Subject: wing servo for our ready-built wings

Hello,

We supply finished wings to a large maker of model gliders, who reopens our prices every year. For ailerons and flaps we need a digital RC servo motor of the 9 mm class, for two-cell packs, 30,000 a year. Our price aim is 15 euros delivered, with 3% off each year after the first.

The wing is already tooled. The bay is 10 mm from skin to skin. The servo drops through an opening 24 mm long and hangs from holes of 2.0 mm, 29 mm apart. There is room for 20 mm below that mounting face and 13 mm on the shaft side. The shaft sits 7 mm from the middle between the holes, toward the end where the lead leaves. Our arms have the 21-tooth, 4.9 mm spline and an M2.5 screw. The lead ends in a three-way JR-pattern plug for 0.64 mm pins at 2.54 mm. With lead and plug, 14 g is the limit.

At 7.4 V we need 0.275 N·m at stall, 600°/s unloaded and ±60° of travel. It must hold 0.09 N·m for good, which is a 0.9 kg pull on a 10 mm arm. Stall may take 5.9 W at 7.4 V. The supply runs from 6.0 to 8.4 V, and the receiver gives each servo 1 A at most. Commands are the usual 1 to 2 ms pulses every 20 ms.

Play at the arm makes a flap flutter, so keep it under 1.5°. A wrong pulse or a knocked flap must not drive the servo past what its inside can stand, and a jammed flap must not burn it out. It will see dust and dew, but no immersion. Our service bench must be able to change gears.

I take it that, like most small-drive firms, you turn, mill, hob, grind and mould plastics yourselves, and have regular suppliers for die casting, stamping, powder and moulded metal, springs, heat treatment, plating, film and circuit boards.

Regards

The designer's answer:

## What the bay and the battery allow

Stall torque times free speed is 0.275 N·m × 10.5 rad/s = 2.9 W. The permitted stall input is 5.9 W, so motor and gearing together may waste about half.

A brushed motor of 8 × 12 mm, with 1.98 mN·m at stall and 29,900 rpm free, suits this. Through 272:1 it gives 29,900 / 272 = 110 rpm, or 660°/s before drag; a winding for 27,200 rpm would reach 600°/s only without any drag.

At 7.64 Ω the stalled motor would take 0.97 A at 7.4 V and 1.1 A at 8.4 V, too much for both limits. So the software holds the drive to 90% at standstill and below 150°/s. With an estimated 57% efficiency, 1.98 mN·m × 0.9 × 272 × 0.57 = 0.276 N·m.

Stall at 7.4 V is the rated load case. A full pack raises every stall load by 14%.

## Five stages on two pins

| Question | Chosen | Alternative | Why it loses |
|---|---|---|---|
| Stages | five spur stages | four | Walls and play leave 8.6 mm of a 10 mm bay. A last wheel at module 0.25 then has 33 teeth at most, 3.3:1 on 10. The other three need 4.35:1, so 44 teeth at module 0.2: 9.1 mm over the tips |
| Gear axes | two gears on each of two pins | one pin per gear | The centres add up to 23 mm; with motor, last wheel and walls about 32 mm, against 24 |
| Motor | upright | lying | It fits, but needs a crown wheel, set along two axes |
| Motor type | brushed | brushless | Six switches instead of four, and rotor sensing, on a board of 21 × 7.4 mm; dearer |
| Position | potentiometer | magnet and sensor chip | No wear, but the shaft ends 9.5 mm above the board, so the chip needs a carrier; dearer |
| Lower output bearing | bore in the nylon deck | second ball bearing | The bore sees only about 7 MPa; the price aim decides |

The stages are 10:32, three times 11:35, and 11:29. The first four have module 0.2 and the last 0.25. The axes stand at x = -6.8 (motor), -2.6, 2.0 and 7.0 mm (output). Centres of 4.6 mm in the last stage too would leave 0.04 mm of nylon between the long pin and the bearing seat; 5.0 mm leaves 0.44.

## Teeth that cannot be hobbed

The last mesh carries 0.275 N·m / 3.625 mm = 76 N. Its wheel is 2.5 mm wide and sees an estimated 270 MPa at the tooth root. Flank pressure is about 1,900 MPa at stall, also an estimate, which calls for hard steel: 42CrMo4 at 52 HRC.

Each intermediate pinion stands on a larger wheel, with 0.3 mm before its working face. Even a 10 mm hob cutting 0.44 mm deep runs out over √(5² − 4.56²) = 2 mm. So wheel and pinion are metal injection moulded as one piece, with bores reamed before hardening.

For little play, the teeth of the last two stages are thinned by only 0.006 mm. The last mesh gives 2 × 0.006 / 3.625 rad = 0.19°. With the play in the bores, the estimate for the whole train is 1.1°.

The long pin is 1.2 mm thick; a 1.0 mm pin would bend twice as much (1.2⁴ = 2.07). Its upper end presses on the top case with about 75 N. Over the 1.8 mm that bears, that is 75 / (1.2 × 1.8) = 35 MPa, so the nylon there is a solid bridge across the case.

## Holding and stopping the output

A 5 × 8 × 2 mm ball bearing sits above the wheel. A 2.37 mm hub journal runs in the deck, 8.85 mm lower. With 84 N of tooth force and 27.5 N from a 10 mm arm at the spline's top, the worst sums are:

- ball bearing: 84 × 6.45 / 8.85 + 27.5 × 14.15 / 8.85 = 105 N
- hub: 84 × 2.4 / 8.85 + 27.5 × 5.3 / 8.85 = 39 N, or 39 / (2.37 × 2.5) = 7 MPa

A push on the spline lands on a sleeve of the deck's tower after 0.1 mm of float.

A lug under the wheel meets the ends of an arc groove at ±80°, inside the potentiometer's 200°. At 2.6 mm radius it presses with 106 N on 0.9 × 3.4 mm of nylon: 35 MPa. The lug's root sees about 275 MPa nominal and roughly twice that at the notch, so it is rounded R0.1 and hardened with the teeth.

## Sensor, board and lead

The hub's flatted end turns the potentiometer's hollow shaft, which floats in its housing and takes no gear load. Motor tags and potentiometer pins are soldered straight into the board, so there are no inner wires. A film keeps the motor's can off the copper. The motor isn't glued: its seat, a peg in its front and the board hold it.

The board carries a controller, a regulator and a bridge of four MOSFETs. It is clamped between fins of the middle case and shelves of the cover. Two pegs in notches of its edges take a pull on the lead. A tongue squeezes the 1.1 mm lead by 0.25 mm where it leaves.

## A case in three layers

The seams lie at 7.0 and 17.8 mm. The lower one opens the board for soldering, the upper one the gears. Beside the motor the wall is only 0.46 mm, so the case is unfilled PA6, which flows easily. An aluminium middle would carry heat better, but costs machining and is more than twice as dense.

| Piece | Material | Process |
|---|---|---|
| Middle case, top case | PA6 | injection moulded; pin holes reamed in jigs |
| Bottom cover | PA6 | injection moulded |
| Compound gears (4) | 42CrMo4 | metal injection moulded, reamed, hardened |
| Motor pinion | 42CrMo4 | metal injection moulded, reamed |
| Output gear | 42CrMo4 | metal injection moulded, tapped, teeth and lug induction-hardened, journals ground, nickel plated |
| Label, insulator | PET | die cut |
| Control board | FR4 | etched, placed, soldered |
| Pins, ball bearing | 100Cr6 | bought |
| Motor, potentiometer, four 1 × 20 screws, lead and plug | as supplied | bought |

Nylon swells as it takes up moisture, so the middle case is conditioned before its gear axes are reamed together.

## Building it and opening it again

1. Press the bearing into the top case and the pinion on the motor; stick on the film.
2. Press the pins into the deck, glue the potentiometer in from below, and set the motor in beside it.
3. Solder the lead to the board, then the board to motor and potentiometer.
4. Stack the four gears with grease, then the output gear, its lug midway between the stops.
5. Close the top case, fit the cover, drive the four screws from below, calibrate, and stick on the label.

For a gear change the screws come out and the top lifts off. The pins are 0.02 mm tight in the deck and 0.005 mm in the top, so they stay with their gears.

## Check against the brief

- **Bay 10 mm, opening 24 mm:** met, 9.1 and 23.2 mm. The lead stands out beyond the case, so the servo goes in lead end first, tilted by about 10°.
- **20 mm below the mounting face, 13 mm above:** 17.8 mm below, met. Above, the spline's 11.7 mm leaves 1.3 mm for the arm and its screw head, and an M2.5 pan head alone is 2.1 mm high. Open until the buyer gives their height; a flatter screw or a shorter spline may be needed.
- **Holes, shaft position, spline, M2.5, plug:** met as given.
- **14 g:** met, 12.2 g with lead.
- **0.275 N·m at stall:** to be tested; the calculated 0.276 at 90% drive hangs on the efficiency.
- **0.09 N·m for good:** to be tested; a third of the stall current at 90% drive heats the motor with 0.29² × 7.64 = 0.64 W.
- **600°/s:** to be tested; 29,900 / 272 = 110 rpm, or 660°/s before drag. Drag may take 60 / 660 = 9% of that; whether 600 remain with the gears on must be measured.
- **±60°:** met; hard stops at ±80°.
- **5.9 W at stall:** to be tested; on full drive the motor alone would take 7.4² / 7.64 = 7.17 W, and the controller adds about 0.07 W. At standstill the software holds the drive to 90%: 7.17 × 0.9² + 0.07 = 5.88 W. That leaves 0.02 W, less than motors differ, so it must be measured and a tolerance agreed with the motor's supplier: a lower drive limit would cost torque, which has no reserve.
- **1 A:** to be tested; at 8.4 V and 90% drive, stall takes 1.1 × 0.9² = 0.89 A, or 0.90 A with the controller. Full drive starts at 150°/s, a fifth of the free speed at 8.4 V, and takes 1.1 × 0.8 = 0.88 A there. A reversal at full speed would draw more, so the software shorts the motor to a stop before driving it back.
- **6.0 to 8.4 V, command pulses:** to be tested with the controller's software.
- **Play under 1.5°:** to be tested, damp and dry; about 1.1° estimated, without the nylon's swelling.
- **Overtravel:** to be tested; the software must keep a wrong pulse within ±60°. Motor stall on a full pack presses the lug on the nylon with 40 MPa, near its yield, and a hard knock may exceed that. Between the stops, teeth and long pin take the knock. It must be measured on a wing in both places; if it crushes the nylon, the groove's ends need steel inserts broader than the lug, and the same knock again.
- **Jammed flap:** to be tested. There is no fuse or current sensor; the software cuts the motor to under 1 W after a second.
- **Dust and dew:** to be tested; there are lips and grease, but no seals.
- **Gear change:** met; five gears lift out. Glue would keep the motor, and the pinion pressed on it, in the case. Without it both come out below once the board is unsoldered, as the 2.5 mm pinion passes the 3.02 mm seat. Whether the motor's soldered tags stand the shaking must be tested.
- **30,000 a year:** suits moulds for case and gears.
- **15 euros, then 3% off each year:** neither is costed; both must be, before release. Brushed motor, potentiometer, single ball bearing and moulded gears serve it.

Weak spots still open: stall is a brief peak for the tooth flanks, but repeated stalls must show whether the last stage needs a case-hardened steel. The long pin's nylon seat reaches 40 MPa on a full pack; conditioned PA6 yields at about 45, and at less when warm. The seat needs a thin metal bush, 1.6 mm outside, which lowers that to 30 MPa but isn't in the model yet. The ball bearing's static rating must be confirmed against 119 N on a full pack. Bore size after the quench and the thin backlash have to be proved on the first lot.

## Still to settle before release

The model below has no bush for the long pin and no steel inserts in the stop's groove. Its release waits for that bush, the height of the buyer's arm and screw, the costing, the speed and knock measurements and the shaking test of the motor's tags, and for the tests of torque, stall power, holding, jamming and play, which may change motor, board or gears. The software for travel, drive limit, stall and reversal must be ready for them.

design.py (build123d, millimetres) builds the pieces and their assembly, and ends with product, the parts list, where each made piece names the folder of its shop programs. Its other words: bodies: what moves as one, the first standing still; joins: how the copies of a body hold; joints: a tree, each at 0 in the pose drawn; couples: gears, screws, belts and cables; cables: drawn only; order: each copy with the way it comes from, and how far; show: about six seconds of the product at work; yearly: how many are made in a year; spec: the ratings, loads, sizes and flows of such a product; drives: what moves each axis; tools: tool points with their payload.

FILE: design.py
"""Digital wing servo of the 9 mm class: brushed motor, five steel spur stages, ball-raced output."""
import math

from build123d import *


# ---- Case outside. Its three parts share one origin, the middle of the footprint.
LENGTH, WIDTH, HEIGHT = 23.2, 9.1, 26.2
CORNER_R, EDGE_R, DRAFT = 0.5, 0.3, 0.5
LOWER_SEAM, UPPER_SEAM, ROOF = 7.0, 17.8, 25.9
TAB_SPAN, TAB_THICK, TAB_R, TAB_EDGE_R, TAB_ROOT_R = 32.6, 1.7, 0.7, 0.2, 0.3
TAB_HOLE, TAB_PITCH = 2.0, 29.0
SLOPE_X, SLOPE, CREASE_R = -2.2, 13, 3.0  # where the roof starts to fall, by how many degrees, and the blend there
PAD_FRONT, PAD_BACK, PAD_WIDTH, PAD_TOP = -3.3, -9.9, 8.2, 25.95
PAD_END_LEAN, PAD_SIDE_LEAN = 18, 5
RING_D, SHAFT_HOLE = 6.6, 5.2
DIMPLE_X, DIMPLE_D, DIMPLE_DEEP = -2.9, 0.8, 0.3
RECESS, RECESS_DEEP = 2.1, 0.5
NOTCH_WIDTH, TONGUE_SET_BACK = 3.6, 0.2
LABEL_LENGTH, LABEL_WIDTH, LABEL_THICK = 6.0, 7.6, 0.1

# ---- Case inside
WALL, COVER_WALL, RIB, INSIDE_R, LIP, LIP_PLAY = 0.7, 0.6, 0.6, 0.15, 1.0, 0.06
ROOM_HALF, COVER_HALF, ROOM_END = WIDTH / 2 - WALL, WIDTH / 2 - COVER_WALL, 10.75
DECK, DECK_THICK = 15.8, 1.0  # top of the gear deck
DECK_UNDER = DECK - DECK_THICK
BOSS_R, BOSS_H, LEDGE_R, BRIDGE_FROM = 1.1, 0.25, 2.0, 0.4
WELL_END, LIP_FROM, LOWER_ROOM, POT_PLAY = 4.9, -2.5, 6.8, 0.09  # the potentiometer's play at the mouth of its bay
FIN_FROM, FIN_TO, SHELF_TO = 3.4, 8.6, 6.0  # fins above the board's edges, shelves below them
PEG_X, PEG_D, PEG_H, PEG_NOTCH = 7.0, 1.0, 1.4, 1.1  # on the fins, in notches of the board
LEAD_GRIP, LEAD_TOOTH = 0.25, 0.15  # by which the tongue pinches the lead, and its tooth kinks it
SCREW_D, SCREW_LENGTH, SCREW_PITCH = 1.0, 20.0, 0.25
SCREW_HEAD_D, SCREW_HEAD_H = 1.8, 0.45
SCREW_HOLE, SCREW_PILOT, PILOT_DEEP = 1.1, 0.8, 3.6
SCREWS = [(sx * 10.55, sy * 3.5) for sx in (-1, 1) for sy in (-1, 1)]

# ---- Gear train, 272:1. A stage is its module, the teeth of pinion and wheel, and the wheel's face.
# Teeth, pins, hub and thrust faces run in a synthetic grease with PTFE.
STAGES = [(0.2, 10, 32, 0.5), (0.2, 11, 35, 0.5), (0.2, 11, 35, 0.8), (0.2, 11, 35, 1.5), (0.25, 11, 29, 2.5)]
PRESSURE_ANGLE, SHIFT, ADDENDUM = 25, 0.3, 0.95  # pinions shifted out, wheels in
THINNING = [0.015, 0.015, 0.01, 0.006, 0.006]  # of each tooth, by stage: about 0.3 degrees of play at the output
WHEEL_GAP, END_PLAY = 0.3, 0.05  # between wheels, and above each gear: the two on a pin float a third of the gap
CENTRES = [module * (pinion + wheel) / 2 for module, pinion, wheel, _ in STAGES]
OUTPUT_X = 7.0
PIN_B_X = OUTPUT_X - CENTRES[4]
PIN_A_X = PIN_B_X - CENTRES[1]
MOTOR_X = PIN_A_X - CENTRES[0]
AXES = [MOTOR_X, PIN_A_X, PIN_B_X, PIN_A_X, PIN_B_X, OUTPUT_X]  # stage n runs from axis n to the next
WHEEL_Z = [DECK + BOSS_H + WHEEL_GAP * n + sum(stage[3] for stage in STAGES[:n]) for n in range(5)]  # undersides
TRAIN_TOP = WHEEL_Z[4] + STAGES[4][3]
PIN_A_D, PIN_A_LENGTH, PIN_A_FOOT = 1.0, 8, DECK_UNDER
PIN_B_D, PIN_B_LENGTH, PIN_B_FOOT = 1.2, 12, 13.1
GEAR_BORES = [pin + 0.02 for pin in (PIN_A_D, PIN_B_D) * 2]  # reamed
DECK_GRIP, TOP_GRIP, PIN_HEADROOM = 0.02, 0.005, 0.1  # the pins stay in the deck when the top case is lifted
# Each pin's place and size, and the mouth and floor of its reamed hole in the deck and in the top case
DECK_HOLES = [(PIN_A_X, PIN_A_D - DECK_GRIP, WHEEL_Z[0], PIN_A_FOOT), (PIN_B_X, PIN_B_D - DECK_GRIP, WHEEL_Z[1], PIN_B_FOOT)]
TOP_HOLES = [(PIN_A_X, PIN_A_D - TOP_GRIP, WHEEL_Z[4], PIN_A_FOOT + PIN_A_LENGTH + PIN_HEADROOM),
             (PIN_B_X, PIN_B_D - TOP_GRIP, TRAIN_TOP, PIN_B_FOOT + PIN_B_LENGTH + PIN_HEADROOM)]
PINION_FACE, PINION_BORE, PINION_Z = 1.3, 0.985, 15.6  # on the motor

# ---- Output shaft. The spline takes the standard 21-tooth, 4.9 servo arm and its M2.5 screw.
SPLINE_TEETH, SPLINE_D, SPLINE_ROOT, SPLINE_TOP = 21, 4.9, 4.4, 29.5
ARM_THREAD, ARM_PITCH, ARM_THREAD_DEEP, ARM_CORE_DEEP = 2.5, 0.45, 4.2, 5.0  # depths
BEARING_BORE, BEARING_D, BEARING_WIDE, BEARING_Z = 5.0, 8.0, 2.0, 23.2  # MR85
JOURNAL_D, SHOULDER_D, BEARING_SEAT, BEARING_WELL = 4.995, 5.6, 7.92, 8.08  # journal g5, a slip fit
CEILING = BEARING_Z + BEARING_WIDE
HUB_ROOT_D, HUB_D, HUB_BORE, HUB_FLAT = 2.5, 2.37, 2.4, 0.7  # lower journal; its flat lies so far from the axis
HUB_STEP, HUB_BOSS_TOP, HUB_FLAT_TOP, HUB_FOOT = 16.75, 16.6, 14.05, 12.2  # heights
SLEEVE_BORE, SLEEVE_R, OUTPUT_FLOAT = 2.8, 2.05, 0.1  # thrust sleeve round the hub
LUG_INNER, LUG_OUTER, LUG_H, LUG_SPAN, STOP_ANGLE = 2.15, 3.05, 3.7, 50, 80  # stop lug under the gear
LUG_ROOT_R = 0.1  # it stays clear of the thrust sleeve
THRUST_Z, TOWER_TOP = WHEEL_Z[4] - OUTPUT_FLOAT, WHEEL_Z[4] - WHEEL_GAP
TRAVEL = 60

# ---- Motor, potentiometer and board
MOTOR_D, MOTOR_LENGTH, MOTOR_SHAFT, MOTOR_POCKET = 8.0, 12.0, 1.0, 8.18
MOTOR_BOSS_D, MOTOR_BOSS_H, MOTOR_SEAT = 3.0, 0.5, 3.02
MOTOR_TAG_X, MOTOR_TAG_PITCH, MOTOR_TAG_HOLE = MOTOR_X - 2.1, 2.6, 0.8
MOTOR_KEY_Y, MOTOR_KEY_HOLE, MOTOR_KEY_D, MOTOR_KEY_H = 2.6, 1.0, 0.94, 0.6  # locating hole in its front, and the peg for it
POT_SIDE, POT_R, POT_H, POT_TOP = 6.0, 1.0, 3.4, 14.1
POT_SHAFT, POT_SOCKET, POT_GRIP, POT_FLOAT = 3.6, 1.9, 0.01, 0.12  # hollow shaft
POT_PIN_X, POT_PIN_PITCH, POT_PIN_HOLE = 5.9, 1.4, 0.6
FILM_X, FILM_LENGTH, FILM_WIDTH, FILM_R, FILM_THICK = MOTOR_X + 1.3, 5.0, 6.2, 1.5, 0.1
BOARD_THICK, BOARD_HALF, BOARD_END, BOARD_CORNER = 0.8, 3.7, 10.5, 2.1
BOARD_TOP = DECK_UNDER - MOTOR_LENGTH - FILM_THICK
BOARD_Z = BOARD_TOP - BOARD_THICK
TAIL = 0.4  # of tags and pins under the board
LEAD_PAD_X, LEAD_PAD_PITCH = 8.6, 1.3

# ---- Lead, and the JR plug for 0.64 square pins at 2.54
CORE_D = 1.1
LEAD_Z = BOARD_TOP + (CORE_D - LEAD_GRIP) / 2
PLUG_PITCH, PLUG_LENGTH, PLUG_WIDTH, PLUG_THICK, PLUG_GRIP = 2.54, 14.0, 7.8, 2.6, 5.0
PLUG_CELL, PLUG_NOSE, PLUG_KEY, PLUG_STEP = 1.8, 0.8, 0.6, 0.1
WINDOW_FROM, LATCH_TO, WINDOW_TO = 6.4, 8.9, 10.3
CRIMP_FROM, CRIMP_TO = 2.5, 5.5
PLUG_PLACE = Location((63.4, -11.5, 4.25), (-16, -35, -18))
# From the case to the first turn: the middle core's place, and the step to the next core
LEAD_IN = [((14.5, -0.7, 3.3), (0.2, 1.1, 0.1)), ((18.7, -3.2, 4.6), (0.4, 0.8, 0.7)), ((21.4, -4.0, 3.8), (0.7, 0.4, 0.8)),
           ((23.6, -3.0, 2.0), (0.9, 0.1, 0.7)), ((25.0, -0.2, 1.0), (1.1, 0, 0.3))]
# The coil, a row a turn: its centre, the heading and rise of its axis, and its radius
COIL = [(23.9, 0, 4.8, -5, 16, 4.0), (28.7, 0.2, 5.0, -5, 10, 4.3), (33.0, 0, 5.2, -16, 8, 4.5),
        (38.2, -0.7, 5.3, -22, 2, 4.6), (43.2, -2.8, 5.3, -22, -4, 4.6), (46.9, -4.3, 6.0, -14, -4, 5.2),
        (49.8, -7.3, 5.9, -25, 4, 4.4), (57.0, -10.1, 8.1, -6, 2, 4.6), (60.6, -12.1, 10.0, -2, 20, 4.5)]
# From the last turn into the plug, in the plug's frame; the cores fan out
LEAD_OUT = [((1.0, -5.8, 5.1), (1.3, 0.2, -1.2)), ((0.5, -3.9, 2.1), (1.6, 1.3, -1.2)), ((0.4, -1.8, 0.4), (2.0, 1.2, -0.3)),
            ((0, 0.5, 0), (PLUG_PITCH, 0, 0)), ((0, CRIMP_TO, 0), (PLUG_PITCH, 0, 0))]

PLASTIC, GEAR_MATERIAL = "PA6", "alloy steel 42CrMo4"
ON_BASE = (Align.CENTER, Align.CENTER, Align.MIN)
HANGING = (Align.CENTER, Align.CENTER, Align.MAX)


def level(z):
    return Plane.XY.offset(z)


def polar(radius, degrees):
    return radius * math.cos(math.radians(degrees)), radius * math.sin(math.radians(degrees))


def slant(degrees):
    return math.tan(math.radians(degrees))


def span(x0, x1, width, mode=Mode.ADD):
    """A rectangle from x0 to x1, centred in y."""
    with Locations(((x0 + x1) / 2, 0)):
        Rectangle(x1 - x0, width, mode=mode)


def ring_sector(inner, outer, half_angle):
    """Part of a ring, to both sides of +x."""
    with BuildSketch() as sector:
        Polygon((0, 0), *[polar(2 * outer, k * half_angle / 2) for k in range(-2, 3)], align=None)
        Circle(outer, mode=Mode.INTERSECT)
        Circle(inner, mode=Mode.SUBTRACT)
    return sector.sketch


def drafted(plan, to, angle=DRAFT, mode=Mode.ADD, radius=0):
    """Extrudes a level sketch to a height, rounding its corners. Its sides lean in on the way; out, if the angle is negative."""
    for face in plan.sketch.faces():
        start = face.center().Z
        if radius:
            face = face.fillet_2d(2 * radius, face.vertices())
        prism = Solid.extrude(face, (0, 0, to - start))
        sides = [side for side in prism.faces() if abs(side.normal_at().Z) < 0.5]
        prism = prism.draft(sides, Plane((0, 0, start), z_dir=(0, 0, to - start)), angle)
        if radius:
            prism = prism.fillet(radius, prism.edges().filter_by_position(Axis.Z, to - 0.01, to + 0.01))
        add(prism, mode=mode)


# ---------------------------------------------------------------- case
def gear_room(inset=0.0):
    """Plan of the top case's mouth; the bearing passes up through its wider end."""
    with BuildSketch() as plan:
        with Locations(((MOTOR_X + OUTPUT_X) / 2, 0)):
            SlotCenterToCenter(OUTPUT_X - MOTOR_X, 2 * (ROOM_HALF - inset))
        with Locations((OUTPUT_X, 0)):
            Circle(BEARING_WELL / 2 - inset)
    return plan.sketch


def make_bottom_cover():
    with BuildPart() as cover:
        with BuildSketch(level(LOWER_SEAM)) as skin:
            RectangleRounded(LENGTH, WIDTH, CORNER_R)
        drafted(skin, 0)
        # Room for the board and the motor's lower end
        with BuildSketch(level(LOWER_SEAM)) as inside:
            span(MOTOR_X, ROOM_END, 2 * COVER_HALF)
            with Locations(*[(x + BOSS_R, y + math.copysign(BOSS_R, y)) for x, y in SCREWS if x > 0]):
                RectangleRounded(4 * BOSS_R, 4 * BOSS_R, BOSS_R - 0.2, mode=Mode.SUBTRACT)
            with Locations((MOTOR_X, 0)):
                Circle(MOTOR_POCKET / 2)
        drafted(inside, COVER_WALL, mode=Mode.SUBTRACT, radius=INSIDE_R)
        # Shelves and corner ledges that carry the board, and with it motor and potentiometer
        with BuildSketch(level(COVER_WALL)) as ledges:
            span(FIN_FROM, SHELF_TO, WIDTH)
            Rectangle(LENGTH, 2 * BOARD_HALF - PEG_NOTCH, mode=Mode.SUBTRACT)
            with Locations(*SCREWS):
                Circle(LEDGE_R)
            Rectangle(LENGTH - WALL, WIDTH - WALL, mode=Mode.INTERSECT)
        drafted(ledges, BOARD_Z, 2)
        # Recesses for the screw heads
        with BuildSketch() as recesses:
            with GridLocations(LENGTH, WIDTH, 2, 2):
                RectangleRounded(2 * RECESS, 2 * RECESS, SCREW_HEAD_D / 2)
        drafted(recesses, RECESS_DEEP, 2, Mode.SUBTRACT)
        with BuildSketch(level(RECESS_DEEP)) as holes:
            with Locations(*SCREWS):
                Circle(SCREW_HOLE / 2)
        drafted(holes, LOWER_SEAM, -DRAFT, Mode.SUBTRACT)
        # Notch for the lead; its sill is level with the board
        with BuildSketch(level(LOWER_SEAM)) as notch:
            span(ROOM_END - 1, LENGTH / 2 + 1, NOTCH_WIDTH)
        drafted(notch, BOARD_TOP, 1, Mode.SUBTRACT)
    return cover.part


def make_middle_case():
    mouth, groove = gear_room(LIP_PLAY), ring_sector(SLEEVE_R, ROOM_HALF - WALL, STOP_ANGLE + LUG_SPAN / 2)
    bay, lip_width, foot = POT_SIDE + 2 * POT_PLAY, 2 * (COVER_HALF - LIP_PLAY), BOARD_TOP + CORE_D - LEAD_GRIP
    with BuildPart() as case:
        with BuildSketch(level(LOWER_SEAM)) as skin:
            RectangleRounded(LENGTH, WIDTH, CORNER_R)
        drafted(skin, UPPER_SEAM)
        # Gear well, and a lip round each of its ends that guides the top case on
        with BuildSketch(level(UPPER_SEAM)) as lips:
            add(mouth)
            span(MOTOR_X, WELL_END, WIDTH, Mode.SUBTRACT)
        drafted(lips, UPPER_SEAM + LIP, 3)
        with BuildSketch(level(UPPER_SEAM + LIP)) as well:
            with Locations((MOTOR_X, 0)):
                Circle(ROOM_HALF - WALL)
            span(MOTOR_X - 0.5, WELL_END + 0.3, 2 * ROOM_HALF)
            span(PIN_B_X, OUTPUT_X - 0.5, 2 * (ROOM_HALF - LIP))
        drafted(well, DECK, mode=Mode.SUBTRACT, radius=INSIDE_R)
        # Tower: the sleeve in its middle takes the output's thrust, and the ends of its arc groove stop the lug
        with BuildSketch(level(THRUST_Z)) as tower:
            with Locations((OUTPUT_X, 0)):
                Circle(ROOM_HALF - 0.05)
            with Locations((PIN_B_X, 0)):
                Circle(ROOM_HALF, mode=Mode.SUBTRACT)
            span(MOTOR_X, WELL_END, WIDTH, Mode.SUBTRACT)
        drafted(tower, DECK, -DRAFT)
        with BuildSketch(level(THRUST_Z)) as track:
            with Locations((OUTPUT_X, 0)):
                add(groove)
        drafted(track, DECK, mode=Mode.SUBTRACT)
        with BuildSketch(level(TOWER_TOP)) as under_teeth:
            with Locations((OUTPUT_X, 0)):
                Circle(WIDTH / 2)
                Circle(SLEEVE_R + 0.3, mode=Mode.SUBTRACT)
        extrude(under_teeth.sketch, amount=WHEEL_GAP, mode=Mode.SUBTRACT)
        # Boss in which the output's hub runs. Above it the sleeve is clear of the hub, and open toward the wheels
        with BuildSketch(level(HUB_BOSS_TOP)) as hub_boss:
            with Locations((OUTPUT_X, 0)):
                Circle(SLEEVE_R - 0.05)
        drafted(hub_boss, DECK, -DRAFT)
        with BuildSketch(level(THRUST_Z)) as relief:
            with Locations((OUTPUT_X, 0)):
                Circle(SLEEVE_BORE / 2)
            span(WELL_END, OUTPUT_X, 2 * BOSS_R)
        drafted(relief, HUB_BOSS_TOP, mode=Mode.SUBTRACT)
        # Motor pocket and the room beside it; a rib on the pocket's wall lies under the short pin
        with BuildSketch(level(LOWER_SEAM)) as rooms:
            span(PIN_A_X - 0.8, FIN_FROM, LOWER_ROOM)
            with Locations((PIN_A_X, 0)):
                Circle(BOSS_R - 0.1, mode=Mode.SUBTRACT)
            with Locations((MOTOR_X, 0)):
                Circle(MOTOR_POCKET / 2 + RIB, mode=Mode.SUBTRACT)
                Circle(MOTOR_POCKET / 2)
        drafted(rooms, DECK_UNDER, mode=Mode.SUBTRACT)
        # Bay that keys the potentiometer on all four sides
        with BuildSketch(level(LOWER_SEAM)) as pot_bay:
            with Locations((OUTPUT_X, 0)):
                RectangleRounded(bay, bay, POT_R / 2)
            span(PIN_B_X, OUTPUT_X, bay)
        drafted(pot_bay, POT_TOP, mode=Mode.SUBTRACT)
        with BuildSketch(level(DECK_UNDER)) as cross_wall:
            span(PIN_B_X + BOSS_R, OUTPUT_X - POT_SIDE / 2 - 0.02, 2 * ROOM_HALF)
        drafted(cross_wall, POT_TOP - POT_H)
        with BuildSketch(level(DECK_UNDER)) as pin_cup:
            with Locations((PIN_B_X, 0)):
                Circle(BOSS_R + 0.2)
        drafted(pin_cup, PIN_B_FOOT - 1)
        # Bosses under the first two gears, and the holes on whose floors the pins stand
        for x, size, top, floor in DECK_HOLES:
            with BuildSketch(level(DECK)) as boss:
                with Locations((x, 0)):
                    Circle(BOSS_R)
            drafted(boss, top, 2)
            with Locations((x, 0, top)):
                CounterSinkHole(size / 2, size / 2 + 0.06, top - floor, 60)
        # Seat of the motor's boss, the peg that clocks the motor, and the hub's bore
        with Locations((MOTOR_X, 0, DECK_UNDER)):
            Cylinder(MOTOR_SEAT / 2, DECK_THICK, align=ON_BASE, mode=Mode.SUBTRACT)
        with Locations((MOTOR_X, MOTOR_KEY_Y, DECK_UNDER)):
            Cylinder(MOTOR_KEY_D / 2, MOTOR_KEY_H, align=HANGING)
        chamfer(case.edges(Select.LAST).sort_by(Axis.Z)[0], 0.15)
        with Locations((OUTPUT_X, 0, HUB_BOSS_TOP)):
            CounterSinkHole(HUB_BORE / 2, HUB_BORE / 2 + 0.08, HUB_BOSS_TOP - POT_TOP, 60)
        # Lips on the broad walls that locate the cover
        with BuildSketch(level(LOWER_SEAM)) as lower_lips:
            span(LIP_FROM, FIN_FROM + WALL, lip_width - 0.02)
            Rectangle(LENGTH, LOWER_ROOM, mode=Mode.SUBTRACT)
        drafted(lower_lips, LOWER_SEAM - LIP, 2)
        # Fins that hold the board down on the cover's shelves; their pegs guide it on and take a pull on the lead
        with BuildSketch(level(LOWER_SEAM)) as fins:
            span(FIN_FROM, FIN_TO, lip_width)
            Rectangle(LENGTH, bay, mode=Mode.SUBTRACT)
        drafted(fins, BOARD_TOP)
        with BuildSketch(level(BOARD_TOP)) as pegs:
            with Locations((PEG_X, 0)), GridLocations(0, 2 * BOARD_HALF, 1, 2):
                Circle(PEG_D / 2)
            Rectangle(LENGTH, lip_width - 0.1, mode=Mode.INTERSECT)
        drafted(pegs, BOARD_TOP - PEG_H, 1)
        chamfer(case.edges().group_by(Axis.Z)[0], 0.15)
        # Tongue that closes the notch and pinches the lead on board and sill; its tooth kinks the lead between the two
        with BuildSketch(level(LOWER_SEAM)) as tongue:
            span(OUTPUT_X + bay / 2, LENGTH / 2 - TONGUE_SET_BACK, NOTCH_WIDTH - 0.15)
        drafted(tongue, foot)
        fillet(case.edges().filter_by_position(Axis.Z, foot - 0.01, foot + 0.01).sort_by(Axis.X)[-1], 0.2)
        with BuildSketch(Plane.XZ) as tooth:
            with Locations(((BOARD_END + ROOM_END) / 2, foot - LEAD_TOOTH / 2)):
                Trapezoid(4 * LEAD_TOOTH, LEAD_TOOTH, 45, rotation=180)
        extrude(tooth.sketch, amount=1.5 * CORE_D, both=True)
        # Screw holes, drafted from both ends
        with BuildSketch(level((LOWER_SEAM + UPPER_SEAM) / 2)) as holes:
            with Locations(*SCREWS):
                Circle(SCREW_HOLE / 2)
        for seam in (LOWER_SEAM, UPPER_SEAM):
            drafted(holes, seam, -DRAFT, Mode.SUBTRACT)
    return case.part


def label_pad():
    high = 2.6
    with BuildPart() as pad:
        with BuildSketch(Plane.XZ):
            with Locations(((PAD_FRONT + PAD_BACK) / 2, PAD_TOP - high / 2)):
                Trapezoid(PAD_FRONT - PAD_BACK + 2 * high * slant(PAD_END_LEAN), high, 90 - PAD_END_LEAN)
        extrude(amount=WIDTH / 2, both=True)
        with BuildSketch(Plane.YZ):
            with Locations((0, PAD_TOP - high / 2)):
                Trapezoid(PAD_WIDTH + 2 * high * slant(PAD_SIDE_LEAN), high, 90 - PAD_SIDE_LEAN)
        extrude(amount=-LENGTH, mode=Mode.INTERSECT)
        fillet(pad.edges().group_by(Axis.Z)[1], 0.4)
        fillet(pad.faces().sort_by(Axis.Z)[-1].edges(), 0.15)
    return pad.part


def mounting_tabs():
    top = UPPER_SEAM + TAB_THICK
    with BuildPart() as tabs:
        with BuildSketch(level(UPPER_SEAM)) as plan:
            RectangleRounded(TAB_SPAN, WIDTH, TAB_R)
        drafted(plan, top)
        fillet(tabs.faces().sort_by(Axis.Z)[-1].edges(), TAB_EDGE_R)
        with Locations(level(top)), GridLocations(TAB_PITCH, 0, 2, 1):
            Hole(TAB_HOLE / 2)
    return tabs.part


def make_top_case():
    mouth, pad, tabs = gear_room(), label_pad(), mounting_tabs()
    with BuildPart() as case:
        with BuildSketch(level(UPPER_SEAM)) as skin:
            RectangleRounded(LENGTH, WIDTH, CORNER_R)
        drafted(skin, ROOF)
        # Sloping roof, the level pad on it, and the dimple in the crease between them
        split(bisect_by=Plane((SLOPE_X, 0, ROOF), z_dir=(-slant(SLOPE), 0, 1)), keep=Keep.BOTTOM)
        fillet(case.edges().filter_by(Axis.Y).sort_by_distance((SLOPE_X, 0, ROOF))[0], CREASE_R)
        fillet([edge for edge in case.edges() if edge.bounding_box().min.Z > UPPER_SEAM + 1
                and (abs(edge.center().X - SLOPE_X) > 1 or abs(edge.center().Y) > 1)], EDGE_R)
        add(pad)
        with Locations((DIMPLE_X, 0, ROOF - (SLOPE_X - DIMPLE_X) * slant(SLOPE) - DIMPLE_DEEP)):
            Cone(DIMPLE_D / 2 - 0.1, DIMPLE_D / 2 + 0.1, 2 * DIMPLE_DEEP, align=ON_BASE, mode=Mode.SUBTRACT)
        # Ring round the shaft
        with Locations((OUTPUT_X, 0, ROOF)):
            Cylinder(RING_D / 2, HEIGHT - ROOF, align=ON_BASE)
        fillet(case.faces().sort_by(Axis.Z)[-1].edges(), 0.2)
        # Mounting tabs, blended into the end walls
        add(tabs)
        fillet(case.edges(Select.LAST).filter_by(Axis.Y).group_by(Axis.Z)[-1].sort_by(lambda edge: abs(edge.center().X))[:2], TAB_ROOT_R)
        # Gear room, cored out further under the pad and between the pins. A solid bridge is left round the long pin
        with BuildSketch(level(UPPER_SEAM)) as room:
            add(mouth)
        drafted(room, BEARING_Z, mode=Mode.SUBTRACT)
        with BuildSketch(level(BEARING_Z)) as pockets:
            span(PAD_BACK + RIB, PAD_FRONT - RIB, PAD_WIDTH - 2 * RIB)
            with Locations((MOTOR_X, 0)):
                Circle(ROOM_HALF - 0.1, mode=Mode.INTERSECT)
            span(PIN_A_X + BOSS_R, BRIDGE_FROM, 2 * ROOM_HALF - 0.3)
            span(PIN_A_X, PIN_B_X, 2 * BOSS_R, Mode.SUBTRACT)
        drafted(pockets, CEILING, 1, Mode.SUBTRACT, INSIDE_R)
        # Bosses that reach down to the third and fourth gears, and the pins' blind holes
        with BuildSketch(level(BEARING_Z)) as boss:
            with Locations((PIN_A_X, 0)):
                Circle(BOSS_R + 0.1)
                Rectangle(WALL, WIDTH - WALL)
        drafted(boss, WHEEL_Z[4], 1)
        with BuildSketch(level(BEARING_Z)) as low_boss:
            with Locations((PIN_B_X, 0)):
                Circle(BOSS_R + 0.1)
            with Locations((OUTPUT_X, 0)):
                Circle(BEARING_D / 2 + 0.02, mode=Mode.SUBTRACT)
        extrude(low_boss.sketch, amount=TRAIN_TOP - BEARING_Z)
        for x, size, mouth_z, floor in TOP_HOLES:
            with Locations(Location((x, 0, mouth_z), (180, 0, 0))):
                CounterSinkHole(size / 2, size / 2 + 0.08, floor - mouth_z, 60)
        # Bearing seat, relieved over the inner ring
        with Locations((OUTPUT_X, 0, BEARING_Z)):
            Cylinder(BEARING_SEAT / 2, BEARING_WIDE, align=ON_BASE, mode=Mode.SUBTRACT)
            Cylinder(RING_D / 2 + 0.2, BEARING_WIDE + 0.1, align=ON_BASE, mode=Mode.SUBTRACT)
            Cylinder(SHAFT_HOLE / 2, HEIGHT, align=ON_BASE, mode=Mode.SUBTRACT)
        # Pilot holes in which the case screws form their thread
        with Locations(level(UPPER_SEAM)), Locations(*SCREWS):
            Cylinder(SCREW_PILOT / 2, PILOT_DEEP, align=ON_BASE, mode=Mode.SUBTRACT)
    return case.part


def make_label():
    with BuildPart() as label:
        with BuildSketch():
            RectangleRounded(LABEL_LENGTH, LABEL_WIDTH, CORNER_R)
        extrude(amount=LABEL_THICK)
    return label.part


def make_case_screw():
    """Cross pan head, driven from below"""
    with BuildPart() as screw:
        Cylinder(SCREW_HEAD_D / 2, SCREW_HEAD_H, align=ON_BASE)
        fillet(screw.edges().sort_by(Axis.Z)[-1], 0.25)
        Cylinder(SCREW_D / 2, SCREW_LENGTH, align=HANGING)
        chamfer(screw.edges().sort_by(Axis.Z)[0], 0.15)
        with BuildSketch(level(SCREW_HEAD_H)):
            Rectangle(1.1, 0.3)
            Rectangle(0.3, 1.1)
        extrude(amount=-0.35, taper=10, mode=Mode.SUBTRACT)
    return screw.part


# ---------------------------------------------------------------- gears
def involute_teeth(module, teeth, shift, thinning, clock):
    """Outline of a spur gear with round roots; its first tooth points to the angle clock."""
    alpha, pitch = math.radians(PRESSURE_ANGLE), 360 / teeth
    radius = module * teeth / 2
    base, tip, root = radius * math.cos(alpha), radius + module * (ADDENDUM + shift), radius - module * (1.25 - shift)
    thick = module * (math.pi / 2 + 2 * shift * math.tan(alpha)) - thinning
    foot = root + 0.3 * module

    def half_tooth(r):
        roll = math.acos(min(base / r, 1))
        return math.degrees(thick / (2 * radius) + math.tan(alpha) - alpha - math.tan(roll) + roll)

    radii = [foot + (tip - foot) * k / 5 for k in range(6)]
    with BuildLine() as tooth:
        for side in (-1, 1):
            Spline([polar(r, side * half_tooth(r)) for r in radii])
        ThreePointArc([polar(tip, side * half_tooth(tip)) for side in (-1, 0, 1)])
        ThreePointArc(polar(foot, half_tooth(foot)), polar(root, pitch / 2), polar(foot, pitch - half_tooth(foot)))
    with BuildSketch() as outline:
        make_face([edge.rotate(Axis.Z, clock + k * pitch) for k in range(teeth) for edge in tooth.edges()])
    return outline.sketch


def pinion_teeth(stage):
    """A tooth points at the wheel that it drives."""
    module, teeth, _, _ = STAGES[stage]
    return involute_teeth(module, teeth, SHIFT, THINNING[stage], 0 if AXES[stage + 1] > AXES[stage] else 180)


def wheel_teeth(stage):
    """A gap points at the pinion that drives it."""
    module, _, teeth, _ = STAGES[stage]
    return involute_teeth(module, teeth, -SHIFT, THINNING[stage], (180 if AXES[stage + 1] > AXES[stage] else 0) + 180 / teeth)


def gear_height(stage):
    """A compound gear reaches up to the wheel or boss above it on the same pin."""
    return [*WHEEL_Z, TRAIN_TOP][stage + 2] - END_PLAY - WHEEL_Z[stage]


def compound_gear(stage):
    wheel, pinion, height = wheel_teeth(stage), pinion_teeth(stage + 1), gear_height(stage)
    with BuildPart() as gear:
        extrude(wheel, amount=STAGES[stage][3])
        extrude(pinion, amount=height)
        with Locations(Plane.XY.rotated((180, 0, 0))):
            CounterSinkHole(GEAR_BORES[stage] / 2, GEAR_BORES[stage] / 2 + 0.1, counter_sink_angle=90)
    return gear.part


def make_first_gear():
    return compound_gear(0)


def make_second_gear():
    return compound_gear(1)


def make_third_gear():
    return compound_gear(2)


def make_fourth_gear():
    return compound_gear(3)


def make_motor_pinion():
    """Pressed on the motor's shaft"""
    teeth = pinion_teeth(0)
    with BuildPart() as pinion:
        extrude(teeth, amount=PINION_FACE)
        with Locations(Plane.XY.rotated((180, 0, 0))):
            CounterSinkHole(PINION_BORE / 2, PINION_BORE / 2 + 0.06, counter_sink_angle=60)
    return pinion.part


def flatted_hub(grown=0.0):
    with BuildSketch() as section:
        Circle(HUB_D / 2 + grown)
        span(HUB_FLAT + grown, HUB_D, 2 * HUB_D, Mode.SUBTRACT)
    return section.sketch


def make_output_gear():
    """It turns in the ball bearing above its wheel and, with its hub, in the deck below. A push on the spline goes to the tower's sleeve."""
    teeth, drive, lug = wheel_teeth(4), flatted_hub(), ring_sector(LUG_INNER, LUG_OUTER, LUG_SPAN / 2)
    shoulder, neck, top = (z - WHEEL_Z[4] for z in (BEARING_Z, HEIGHT - 0.1, SPLINE_TOP))
    pitch = 360 / SPLINE_TEETH
    with BuildPart() as spline:
        with BuildSketch(level(neck)):
            Polygon([polar(d / 2, (k + step) * pitch) for k in range(SPLINE_TEETH) for d, step in
                     ((SPLINE_ROOT, -0.42), (SPLINE_D, -0.12), (SPLINE_D, 0.12), (SPLINE_ROOT, 0.42))], align=None)
        extrude(amount=top - neck)
        with BuildSketch(Plane.XZ):
            Polygon((SPLINE_ROOT / 2 - 0.05, top), (SPLINE_ROOT / 2 + 0.45, top - 0.5), (SPLINE_ROOT / 2 + 0.45, top), align=None)
        revolve(axis=Axis.Z, mode=Mode.SUBTRACT)
    with BuildPart() as gear:
        extrude(teeth, amount=STAGES[4][3])
        # Shoulder and journal of the bearing, with a lead-in
        Cylinder(SHOULDER_D / 2, shoulder, align=ON_BASE)
        Cylinder(JOURNAL_D / 2, neck, align=ON_BASE)
        chamfer(gear.edges().sort_by(Axis.Z)[-1], 0.3, 0.04)
        add(spline.part)
        # Tapped hole for the arm screw
        with Locations((0, 0, top)):
            CounterSinkHole(ARM_THREAD / 2, ARM_THREAD / 2 + 0.15, ARM_THREAD_DEEP, 90)
            Hole((ARM_THREAD - ARM_PITCH) / 2, ARM_CORE_DEEP)
        # Hub: its root, its ground journal, and the flatted end that turns the potentiometer
        Cylinder(HUB_ROOT_D / 2, WHEEL_Z[4] - HUB_STEP, align=HANGING)
        fillet(gear.faces().filter_by(Plane.XY).sort_by(Axis.Z)[1].inner_wires()[0].edges(), 0.15)
        Cylinder(HUB_D / 2, WHEEL_Z[4] - HUB_FLAT_TOP, align=HANGING)
        extrude(drive, amount=HUB_FOOT - WHEEL_Z[4])
        chamfer(gear.faces().sort_by(Axis.Z)[0].edges(), 0.3)
        # Stop lug, hardened with the teeth and rounded at its root
        with BuildSketch() as lug_plan:
            add(lug)
        drafted(lug_plan, -LUG_H)
        fillet(gear.edges(Select.LAST).group_by(Axis.Z)[-1], LUG_ROOT_R)
    return gear.part


# ---------------------------------------------------------------- pins and bearing
def dowel(diameter, length):
    with BuildPart() as pin:
        Cylinder(diameter / 2, length, align=ON_BASE)
        chamfer(pin.edges().filter_by(GeomType.CIRCLE), 0.1)
    return pin.part


def make_short_gear_pin():
    return dowel(PIN_A_D, PIN_A_LENGTH)


def make_long_gear_pin():
    return dowel(PIN_B_D, PIN_B_LENGTH)


def make_bearing_outer_ring():
    with BuildPart() as ring:
        Cylinder(BEARING_D / 2, BEARING_WIDE, align=ON_BASE)
        chamfer(ring.edges().filter_by(GeomType.CIRCLE), 0.1)
        Hole(BEARING_D / 2 - 0.4)
        with BuildSketch(level(0.4)):
            Circle(BEARING_D / 2 - 0.3)
            Circle(BEARING_BORE / 2 + 0.3, mode=Mode.SUBTRACT)
        extrude(amount=BEARING_WIDE - 0.8)
    return ring.part


def make_bearing_inner_ring():
    with BuildPart() as ring:
        Cylinder(BEARING_BORE / 2 + 0.4, BEARING_WIDE, align=ON_BASE)
        Hole(BEARING_BORE / 2)
        chamfer(ring.edges().filter_by(GeomType.CIRCLE).sort_by(SortBy.RADIUS)[:2], 0.1)
        with BuildSketch(level(0.38)):
            Circle(BEARING_D / 2)
            Circle(BEARING_BORE / 2 + 0.28, mode=Mode.SUBTRACT)
        extrude(amount=BEARING_WIDE - 0.76, mode=Mode.SUBTRACT)
    return ring.part


# ---------------------------------------------------------------- motor, sensor and board
def make_motor():
    """Can, magnet and brush cap; z = 0 is the front face."""
    with BuildPart() as motor:
        Cylinder(MOTOR_D / 2, MOTOR_LENGTH, align=HANGING)
        fillet(motor.edges().sort_by(Axis.Z)[-1], 0.4)
        chamfer(motor.edges().sort_by(Axis.Z)[0], 0.2)
        Cylinder(MOTOR_BOSS_D / 2, MOTOR_BOSS_H, align=ON_BASE)
        chamfer(motor.edges().sort_by(Axis.Z)[-1], 0.15)
        with Locations((MOTOR_TAG_X - MOTOR_X, 0, -MOTOR_LENGTH)), GridLocations(0, MOTOR_TAG_PITCH, 1, 2):
            Box(0.6, 0.2, FILM_THICK + BOARD_THICK + TAIL, align=HANGING)
        with Locations((0, MOTOR_KEY_Y, 0)):
            Hole(MOTOR_KEY_HOLE / 2, MOTOR_KEY_H + 0.2)
        with Locations((0, 0, MOTOR_BOSS_H)):
            Hole(MOTOR_SHAFT / 2 + 0.015, MOTOR_LENGTH)
        with Locations((0, 0, -1)):
            Cylinder(2.6, MOTOR_LENGTH - 3, align=HANGING, mode=Mode.SUBTRACT)
    return motor.part


def make_motor_rotor():
    with BuildPart() as rotor:
        with Locations((0, 0, PINION_Z + PINION_FACE - DECK_UNDER)):
            Cylinder(MOTOR_SHAFT / 2, MOTOR_LENGTH + 1.3, align=HANGING)
        chamfer(rotor.edges().sort_by(Axis.Z)[-1], 0.1)
        with Locations((0, 0, -1 - END_PLAY)):
            Cylinder(2.5, MOTOR_LENGTH - 3 - 2 * END_PLAY, align=HANGING)
    return rotor.part


def make_potentiometer():
    """Housing with the carbon track and three stiff pins, whose shoulders stand on the board; z = 0 is the face that lies on the deck."""
    with BuildPart() as pot:
        with BuildSketch():
            RectangleRounded(POT_SIDE, POT_SIDE, POT_R)
        extrude(amount=-POT_H)
        chamfer(pot.faces().sort_by(Axis.Z)[-1].edges(), 0.3)
        with Locations((POT_PIN_X - OUTPUT_X, 0, -POT_H)), GridLocations(0, POT_PIN_PITCH, 1, 3):
            Box(0.3, 0.9, POT_TOP - POT_H - BOARD_TOP, align=HANGING)
            Box(0.3, 0.35, POT_TOP - POT_H - BOARD_Z + TAIL, align=HANGING)
        chamfer(pot.edges().group_by(Axis.Z)[0], 0.1)
        Hole(POT_SHAFT / 2 + POT_FLOAT, POT_SOCKET)
        with Locations((0, 0, -POT_SOCKET)):
            Cylinder(POT_SIDE / 2 - 0.4, POT_H - POT_SOCKET - 0.5, align=HANGING, mode=Mode.SUBTRACT)
    return pot.part


def make_potentiometer_shaft():
    """Hollow shaft and wiper disc. It floats in its housing, so it takes no load from the gears; its socket grips the hub's flat with about 5 N."""
    socket = flatted_hub(-POT_GRIP)
    with BuildPart() as shaft:
        with Locations((0, 0, -POT_FLOAT)):
            Cylinder(POT_SHAFT / 2, POT_SOCKET, align=HANGING)
        with Locations((0, 0, -POT_FLOAT - POT_SOCKET)):
            Cylinder(POT_SIDE / 2 - 0.4 - POT_FLOAT, POT_H - POT_SOCKET - 0.5 - 2 * POT_FLOAT, align=HANGING)
        extrude(socket, amount=-POT_FLOAT - POT_SOCKET, mode=Mode.SUBTRACT)
        chamfer(shaft.faces().sort_by(Axis.Z)[-1].inner_wires()[0].edges(), 0.15)
    return shaft.part


def make_insulator():
    with BuildPart() as film:
        with BuildSketch():
            RectangleRounded(FILM_LENGTH, FILM_WIDTH, FILM_R)
        extrude(amount=FILM_THICK)
    return film.part


def make_control_board():
    with BuildPart() as board:
        with BuildSketch() as outline:
            span(MOTOR_X, BOARD_END, 2 * BOARD_HALF)
            chamfer(outline.vertices().group_by(Axis.X)[-1], BOARD_CORNER)
            with Locations((MOTOR_X, 0)):
                Circle(BOARD_HALF)
            with Locations((MOTOR_TAG_X, 0)), GridLocations(0, MOTOR_TAG_PITCH, 1, 2):
                Circle(MOTOR_TAG_HOLE / 2, mode=Mode.SUBTRACT)
            with Locations((POT_PIN_X, 0)), GridLocations(0, POT_PIN_PITCH, 1, 3):
                Circle(POT_PIN_HOLE / 2, mode=Mode.SUBTRACT)
            with Locations((PEG_X, 0)), GridLocations(0, 2 * BOARD_HALF, 1, 2):
                Circle(PEG_NOTCH / 2, mode=Mode.SUBTRACT)
        extrude(amount=BOARD_THICK)
    return board.part


# ---------------------------------------------------------------- plug and lead
def make_plug_housing():
    """The wires enter at y = 0; the latches are on the +z side, the key chamfers on the other."""
    with BuildPart() as plug:
        with BuildSketch(Plane.XZ) as nose:
            with Locations((0, 0.05)):
                Rectangle(PLUG_WIDTH, PLUG_THICK - 0.1)
            chamfer(nose.vertices().group_by(Axis.Y)[0], PLUG_KEY)
        extrude(amount=-PLUG_LENGTH)
        # The grip stands proud of the nose on three sides
        with BuildSketch(Plane.XZ):
            with Locations((0, -PLUG_STEP / 2)):
                Rectangle(PLUG_WIDTH + 2 * PLUG_STEP, PLUG_THICK + PLUG_STEP)
        extrude(amount=-PLUG_GRIP)
        with BuildSketch(Plane.XZ):
            with GridLocations(PLUG_PITCH, 0, 3, 1):
                RectangleRounded(PLUG_CELL, PLUG_CELL, 0.4)
        extrude(amount=PLUG_NOSE - PLUG_LENGTH, mode=Mode.SUBTRACT)
        with BuildSketch(Plane.XZ.offset(-PLUG_LENGTH)):
            with GridLocations(PLUG_PITCH, 0, 3, 1):
                Rectangle(1.3, 1.3)
        extrude(amount=PLUG_NOSE, taper=16, mode=Mode.SUBTRACT)
        # Windows, each round a latch whose barb stands behind the contact's box
        with BuildSketch():
            with Locations((0, (WINDOW_FROM + WINDOW_TO) / 2)), GridLocations(PLUG_PITCH, 0, 3, 1):
                Rectangle(PLUG_CELL, WINDOW_TO - WINDOW_FROM)
        extrude(amount=PLUG_THICK, mode=Mode.SUBTRACT)
        with BuildSketch(*[Plane.YZ.offset(k * PLUG_PITCH) for k in (-1, 0, 1)]):
            Polygon((WINDOW_FROM, PLUG_CELL / 2), (LATCH_TO - 1.2, PLUG_CELL / 2), (LATCH_TO, PLUG_CELL / 2 - 0.5),
                    (LATCH_TO, PLUG_THICK / 2), (WINDOW_FROM, PLUG_THICK / 2), align=None)
        extrude(amount=0.55, both=True)
    return plug.part


def make_plug_contact():
    side, stock = PLUG_CELL - 0.25, 0.2
    with BuildPart() as contact:
        # Box that grips the pin
        with BuildSketch(Plane.XZ.offset(-LATCH_TO - END_PLAY)):
            RectangleRounded(side, side, 0.3)
            Rectangle(0.64, 0.64, mode=Mode.SUBTRACT)
        extrude(amount=LATCH_TO + PLUG_NOSE + 2 * END_PLAY - PLUG_LENGTH)
        # Spine and crimp barrel
        with BuildSketch(Plane.XZ.offset(-CRIMP_FROM)):
            with Locations((0, (stock - side) / 2)):
                Rectangle(0.8, stock)
        extrude(amount=CRIMP_FROM - LATCH_TO - 0.5)
        with BuildSketch(Plane.XZ.offset(-CRIMP_FROM)):
            Circle(side / 2 - 0.02)
            Circle(CORE_D / 2, mode=Mode.SUBTRACT)
        extrude(amount=CRIMP_FROM - CRIMP_TO)
    return contact.part


def on_coil(turns, side):
    """Where a core lies after so many turns; side is -1, 0 or 1 across the ribbon."""
    row, part = int(turns), turns % 1
    x, y, z, heading, rise, radius = (a + (b - a) * part for a, b in zip(COIL[row], COIL[row + 1]))
    along = Vector(*polar(math.cos(math.radians(rise)), heading), math.sin(math.radians(rise)))
    behind = Vector(*polar(1, heading + 90))
    down, back = polar(radius, 360 * turns)
    return Vector(x, y, z) + behind * back - along.cross(behind) * down + along * (side * CORE_D)


def lead_core(side):
    """From its pad on the board, under the tongue and round the coil to its contact."""
    plug = Plane(PLUG_PLACE)
    points = [Vector(LEAD_PAD_X, side * LEAD_PAD_PITCH, BOARD_TOP + CORE_D / 2),
              Vector(ROOM_END, side * CORE_D, LEAD_Z), Vector(LENGTH / 2, side * CORE_D, LEAD_Z),
              *[Vector(at) + Vector(step) * side for at, step in LEAD_IN],
              *[on_coil(k / 8, side) for k in range(1, 62)],
              *[plug.from_local_coords(Vector(at) + Vector(step) * side) for at, step in LEAD_OUT]]
    ways = [(b - a).normalized() + (c - b).normalized() for a, b, c in zip(points, points[1:], points[2:])]
    ways = [Vector(1, 0, 0)] * 3 + ways[2:-1] + [plug.y_dir] * 2
    return [["case", [round(v, 2) for v in at], [round(v, 3) for v in way.normalized()]] for at, way in zip(points, ways)]

if __name__ == "__main__":
    screw, contact = make_case_screw(), make_plug_contact()
    assembly = Compound(children=[
        Location((0, 0, 0)) * make_middle_case(),  # Middle case-1
        Location((0, 0, 0)) * make_top_case(),  # Top case-1
        Location((0, 0, 0)) * make_bottom_cover(),  # Bottom cover-1
        Location(((PAD_FRONT + PAD_BACK) / 2, 0, PAD_TOP)) * make_label(),  # Label-1
        *[Location((x, y, RECESS_DEEP), (180, 0, 0)) * screw for x, y in SCREWS],  # Case screw
        Location((PIN_A_X, 0, PIN_A_FOOT)) * make_short_gear_pin(),  # Short gear pin-1
        Location((PIN_B_X, 0, PIN_B_FOOT)) * make_long_gear_pin(),  # Long gear pin-1
        Location((MOTOR_X, 0, DECK_UNDER)) * make_motor(),  # Motor-1
        Location((MOTOR_X, 0, DECK_UNDER)) * make_motor_rotor(),  # Motor rotor-1
        Location((MOTOR_X, 0, PINION_Z)) * make_motor_pinion(),  # Motor pinion-1
        Location((PIN_A_X, 0, WHEEL_Z[0])) * make_first_gear(),  # First gear-1
        Location((PIN_B_X, 0, WHEEL_Z[1])) * make_second_gear(),  # Second gear-1
        Location((PIN_A_X, 0, WHEEL_Z[2])) * make_third_gear(),  # Third gear-1
        Location((PIN_B_X, 0, WHEEL_Z[3])) * make_fourth_gear(),  # Fourth gear-1
        Location((OUTPUT_X, 0, WHEEL_Z[4])) * make_output_gear(),  # Output gear-1
        Location((OUTPUT_X, 0, BEARING_Z)) * make_bearing_inner_ring(),  # Bearing inner ring-1
        Location((OUTPUT_X, 0, BEARING_Z)) * make_bearing_outer_ring(),  # Bearing outer ring-1
        Location((OUTPUT_X, 0, POT_TOP)) * make_potentiometer(),  # Potentiometer-1
        Location((OUTPUT_X, 0, POT_TOP)) * make_potentiometer_shaft(),  # Potentiometer shaft-1
        Location((FILM_X, 0, BOARD_TOP)) * make_insulator(),  # Insulator-1
        Location((0, 0, BOARD_Z)) * make_control_board(),  # Control board-1
        PLUG_PLACE * make_plug_housing(),  # Plug housing-1
        *[PLUG_PLACE * Location((k * PLUG_PITCH, 0, 0)) * contact for k in (-1, 0, 1)],  # Plug contact
    ])

NYLON = {"material": PLASTIC, "finish": "black plastic"}
GEAR_STEEL = {"material": GEAR_MATERIAL, "finish": "steel"}
HARD_STEEL = {"material": "bearing steel 100Cr6", "finish": "steel"}
MOTOR = "brushed DC motor 8 x 12, 7.4 V, 29900 rpm, 1.98 mNm and 0.97 A at stall"
POT = "rotary potentiometer 5k, 6 mm, 200 degrees, hollow shaft with D socket, long pins"
BEARING = "ball bearing MR85 5x8x2"
PLUG = "JR servo plug, 3-way 2.54, 3 A, crimped to its lead"
TRAIN = [("rotor", "Motor pinion-1"), ("first gear", "First gear-1"), ("second gear", "Second gear-1"),
         ("third gear", "Third gear-1"), ("fourth gear", "Fourth gear-1"), ("output", "Output gear-1")]
UP, DOWN = [0, 0, 1], [0, 0, -1]

product = {
    "name": "Digital metal-geared wing servo, 9 mm, high voltage",
    "yearly": 30000,
    "pieces": {
        "Middle case": {"folder": "middle_case", **NYLON},
        "Top case": {"folder": "top_case", **NYLON},
        "Bottom cover": {"folder": "bottom_cover", **NYLON},
        "Label": {"folder": "label", "material": "PET", "finish": "white plastic"},
        "Insulator": {"folder": "insulator", "material": "PET", "finish": "#e8d9a8 plastic"},
        "Motor pinion": {"folder": "motor_pinion", **GEAR_STEEL},
        "First gear": {"folder": "first_gear", **GEAR_STEEL},
        "Second gear": {"folder": "second_gear", **GEAR_STEEL},
        "Third gear": {"folder": "third_gear", **GEAR_STEEL},
        "Fourth gear": {"folder": "fourth_gear", **GEAR_STEEL},
        "Output gear": {"folder": "output_gear", **GEAR_STEEL, "finish": "nickel"},
        "Control board": {"folder": "control_board", "material": "FR4", "finish": "green plastic"},
        "Short gear pin": {"bought": f"dowel pin {PIN_A_D} x {PIN_A_LENGTH}, hardened to 60 HRC and ground", **HARD_STEEL},
        "Long gear pin": {"bought": f"dowel pin {PIN_B_D} x {PIN_B_LENGTH}, hardened to 60 HRC and ground", **HARD_STEEL},
        "Case screw": {"bought": "thread-forming screw for plastics 1 x 20, cross pan head", "material": "steel", "finish": "nickel",
                       "threads": [{"male": True, "d": SCREW_D, "pitch": -SCREW_PITCH, "from": [0, 0, 4 - SCREW_LENGTH],
                                    "to": [0, 0, -SCREW_LENGTH]}]},
        "Motor": {"bought": MOTOR, "material": "steel", "finish": "nickel", "grams": 2.4},
        "Motor rotor": {"bought": MOTOR, "material": "steel", "finish": "steel", "grams": 0.8},
        "Potentiometer": {"bought": POT, "material": "PBT-GF30", "finish": "#2f6b45 plastic", "grams": 0.35},
        "Potentiometer shaft": {"bought": POT, "material": "acetal (POM)", "finish": "white plastic", "grams": 0.05},
        "Bearing inner ring": {"bought": BEARING, **HARD_STEEL, "grams": 0.1},
        "Bearing outer ring": {"bought": BEARING, **HARD_STEEL, "grams": 0.15},
        "Plug housing": {"bought": PLUG, "material": "PA6", "finish": "black plastic", "grams": 0.2},
        "Plug contact": {"bought": PLUG, "material": "phosphor bronze", "finish": "nickel", "grams": 0.07},
    },
    "bodies": {
        "case": ["Middle case-1"],
        "output": ["Output gear-1", "Bearing inner ring-1", "Potentiometer shaft-1"],
        "rotor": ["Motor rotor-1", "Motor pinion-1"],
        **{body: [copy] for body, copy in TRAIN[1:5]},
    },
    "joins": [
        *[[pin, case, "press"] for pin in ("Short gear pin-1", "Long gear pin-1") for case in ("Middle case-1", "Top case-1")],
        ["Potentiometer shaft-1", "Output gear-1", "press"], ["Motor pinion-1", "Motor rotor-1", "press"],
        ["Bearing outer ring-1", "Top case-1", "press"],
        ["Potentiometer-1", "Middle case-1", "glue"],
        ["Insulator-1", "Motor-1", "glue"], ["Label-1", "Top case-1", "glue"],
        ["Control board-1", "Motor-1", "solder"], ["Control board-1", "Potentiometer-1", "solder"],
    ],
    # The output's range is the controller's; its lug meets the tower at STOP_ANGLE to either side
    "joints": [
        {"name": "output", "type": "hinge", "on": "case", "moves": "output", "at": [OUTPUT_X, 0, BEARING_Z], "axis": UP, "range": [-TRAVEL, TRAVEL]},
        *[{"name": body, "type": "hinge", "on": "case", "moves": body, "at": [x, 0, DECK], "axis": UP} for (body, _), x in zip(TRAIN[:5], AXES)],
    ],
    "couples": [
        {"follows": TRAIN[n][0], "drive": TRAIN[n + 1][0], "ratio": -STAGES[n][2] / STAGES[n][1], "between": [TRAIN[n][1], TRAIN[n + 1][1]]}
        for n in (4, 3, 2, 1, 0)
    ],
    # At 7.4 V: 1.98 mNm x 0.9 drive x 272 x 0.57 at stall, and a third of that for good; 29900 rpm / 272, less drag
    "drives": [{"joint": "output", "by": ["Motor-1", "Motor rotor-1"], "rated": 0.09, "peak": 0.275, "speed": 600, "brake": False}],
    # The load is a pushrod's force on a 10 mm arm. The arm is an accessory, so the load stands on the spline
    "tools": [{"on": "Output gear-1", "at": [OUTPUT_X, 0, SPLINE_TOP], "payload_kg": 0.9}],
    # Rails: 6.0 to 8.4 V, 0.9 A at stall, from the receiver by the red and brown cores; 3.3 V, 10 mA, from regulator U2.
    # Motor: bridge Q1 to Q4 (30 V, 4 A) behind level shifters Q5 and Q6; its two tags are soldered into the board.
    # Potentiometer: 3.3 V, wiper and ground by its three pins, soldered into the board, to the converter of controller U1.
    # Drive: U1's program holds it to 90% below 150 degrees a second, and shorts the motor to a stop before a reversal.
    # Stall: when the wiper stands still under that 90% for a second, U1's program pulses the motor at under 1 W until it moves again.
    # Command pulse: the yellow core, through R1 to U1. There is no brake and no stop button: the supply is taken away.
    "cables": [
        {"d": CORE_D, "finish": finish, "through": lead_core(side)}
        for side, finish in ((-1, "#f7b519 plastic"), (0, "#e23a2a plastic"), (1, "#5a3632 plastic"))
    ],
    "order": [
        {"put": ["Middle case-1"]},
        {"put": ["Short gear pin-1", "Long gear pin-1"], "from": UP, "travel": 9},
        {"put": ["Potentiometer-1", "Potentiometer shaft-1"], "from": DOWN, "travel": 15},
        {"group": "motor", "steps": [
            {"put": ["Motor-1", "Motor rotor-1"]},
            {"put": ["Motor pinion-1"], "from": UP, "travel": 4},
            {"put": ["Insulator-1"], "from": DOWN, "travel": 4}]},
        {"put": ["@motor"], "from": DOWN, "travel": 15},
        {"put": ["Control board-1"], "from": DOWN, "travel": 5},
        *[{"put": [copy], "from": UP, "travel": 11} for _, copy in TRAIN[1:5]],
        {"put": ["Output gear-1"], "from": UP, "travel": 12},
        # The bearing is pressed home by its outer ring, and then slips over the journal as the case is closed
        {"group": "top", "steps": [
            {"put": ["Top case-1"]},
            {"put": ["Bearing inner ring-1", "Bearing outer ring-1"], "from": DOWN, "travel": 9}]},
        {"put": ["@top"], "from": UP, "travel": 14},
        {"put": ["Bottom cover-1"], "from": DOWN, "travel": 8},
        {"put": [f"Case screw-{n}" for n in (1, 2, 3, 4)], "from": DOWN, "travel": 22},
        {"put": ["Label-1"], "from": UP, "travel": 5},
        {"put": ["Plug housing-1", "Plug contact-1", "Plug contact-2", "Plug contact-3"], "from": UP, "travel": 10},
    ],
    "show": [{"move": {"output": angle}, "seconds": seconds} for angle, seconds in
             ((TRAVEL, 1), (-TRAVEL, 2), (TRAVEL / 2, 1.5), (-TRAVEL / 4, 1), (0, 0.5))],
    "spec": {"grams": 12.2, "volts": 7.4, "watts": 5.9, "mates": [["Output gear-1", "M2.5"]],
             "loads": [{"joint": "output", "newton_metres": 0.275}]},
}
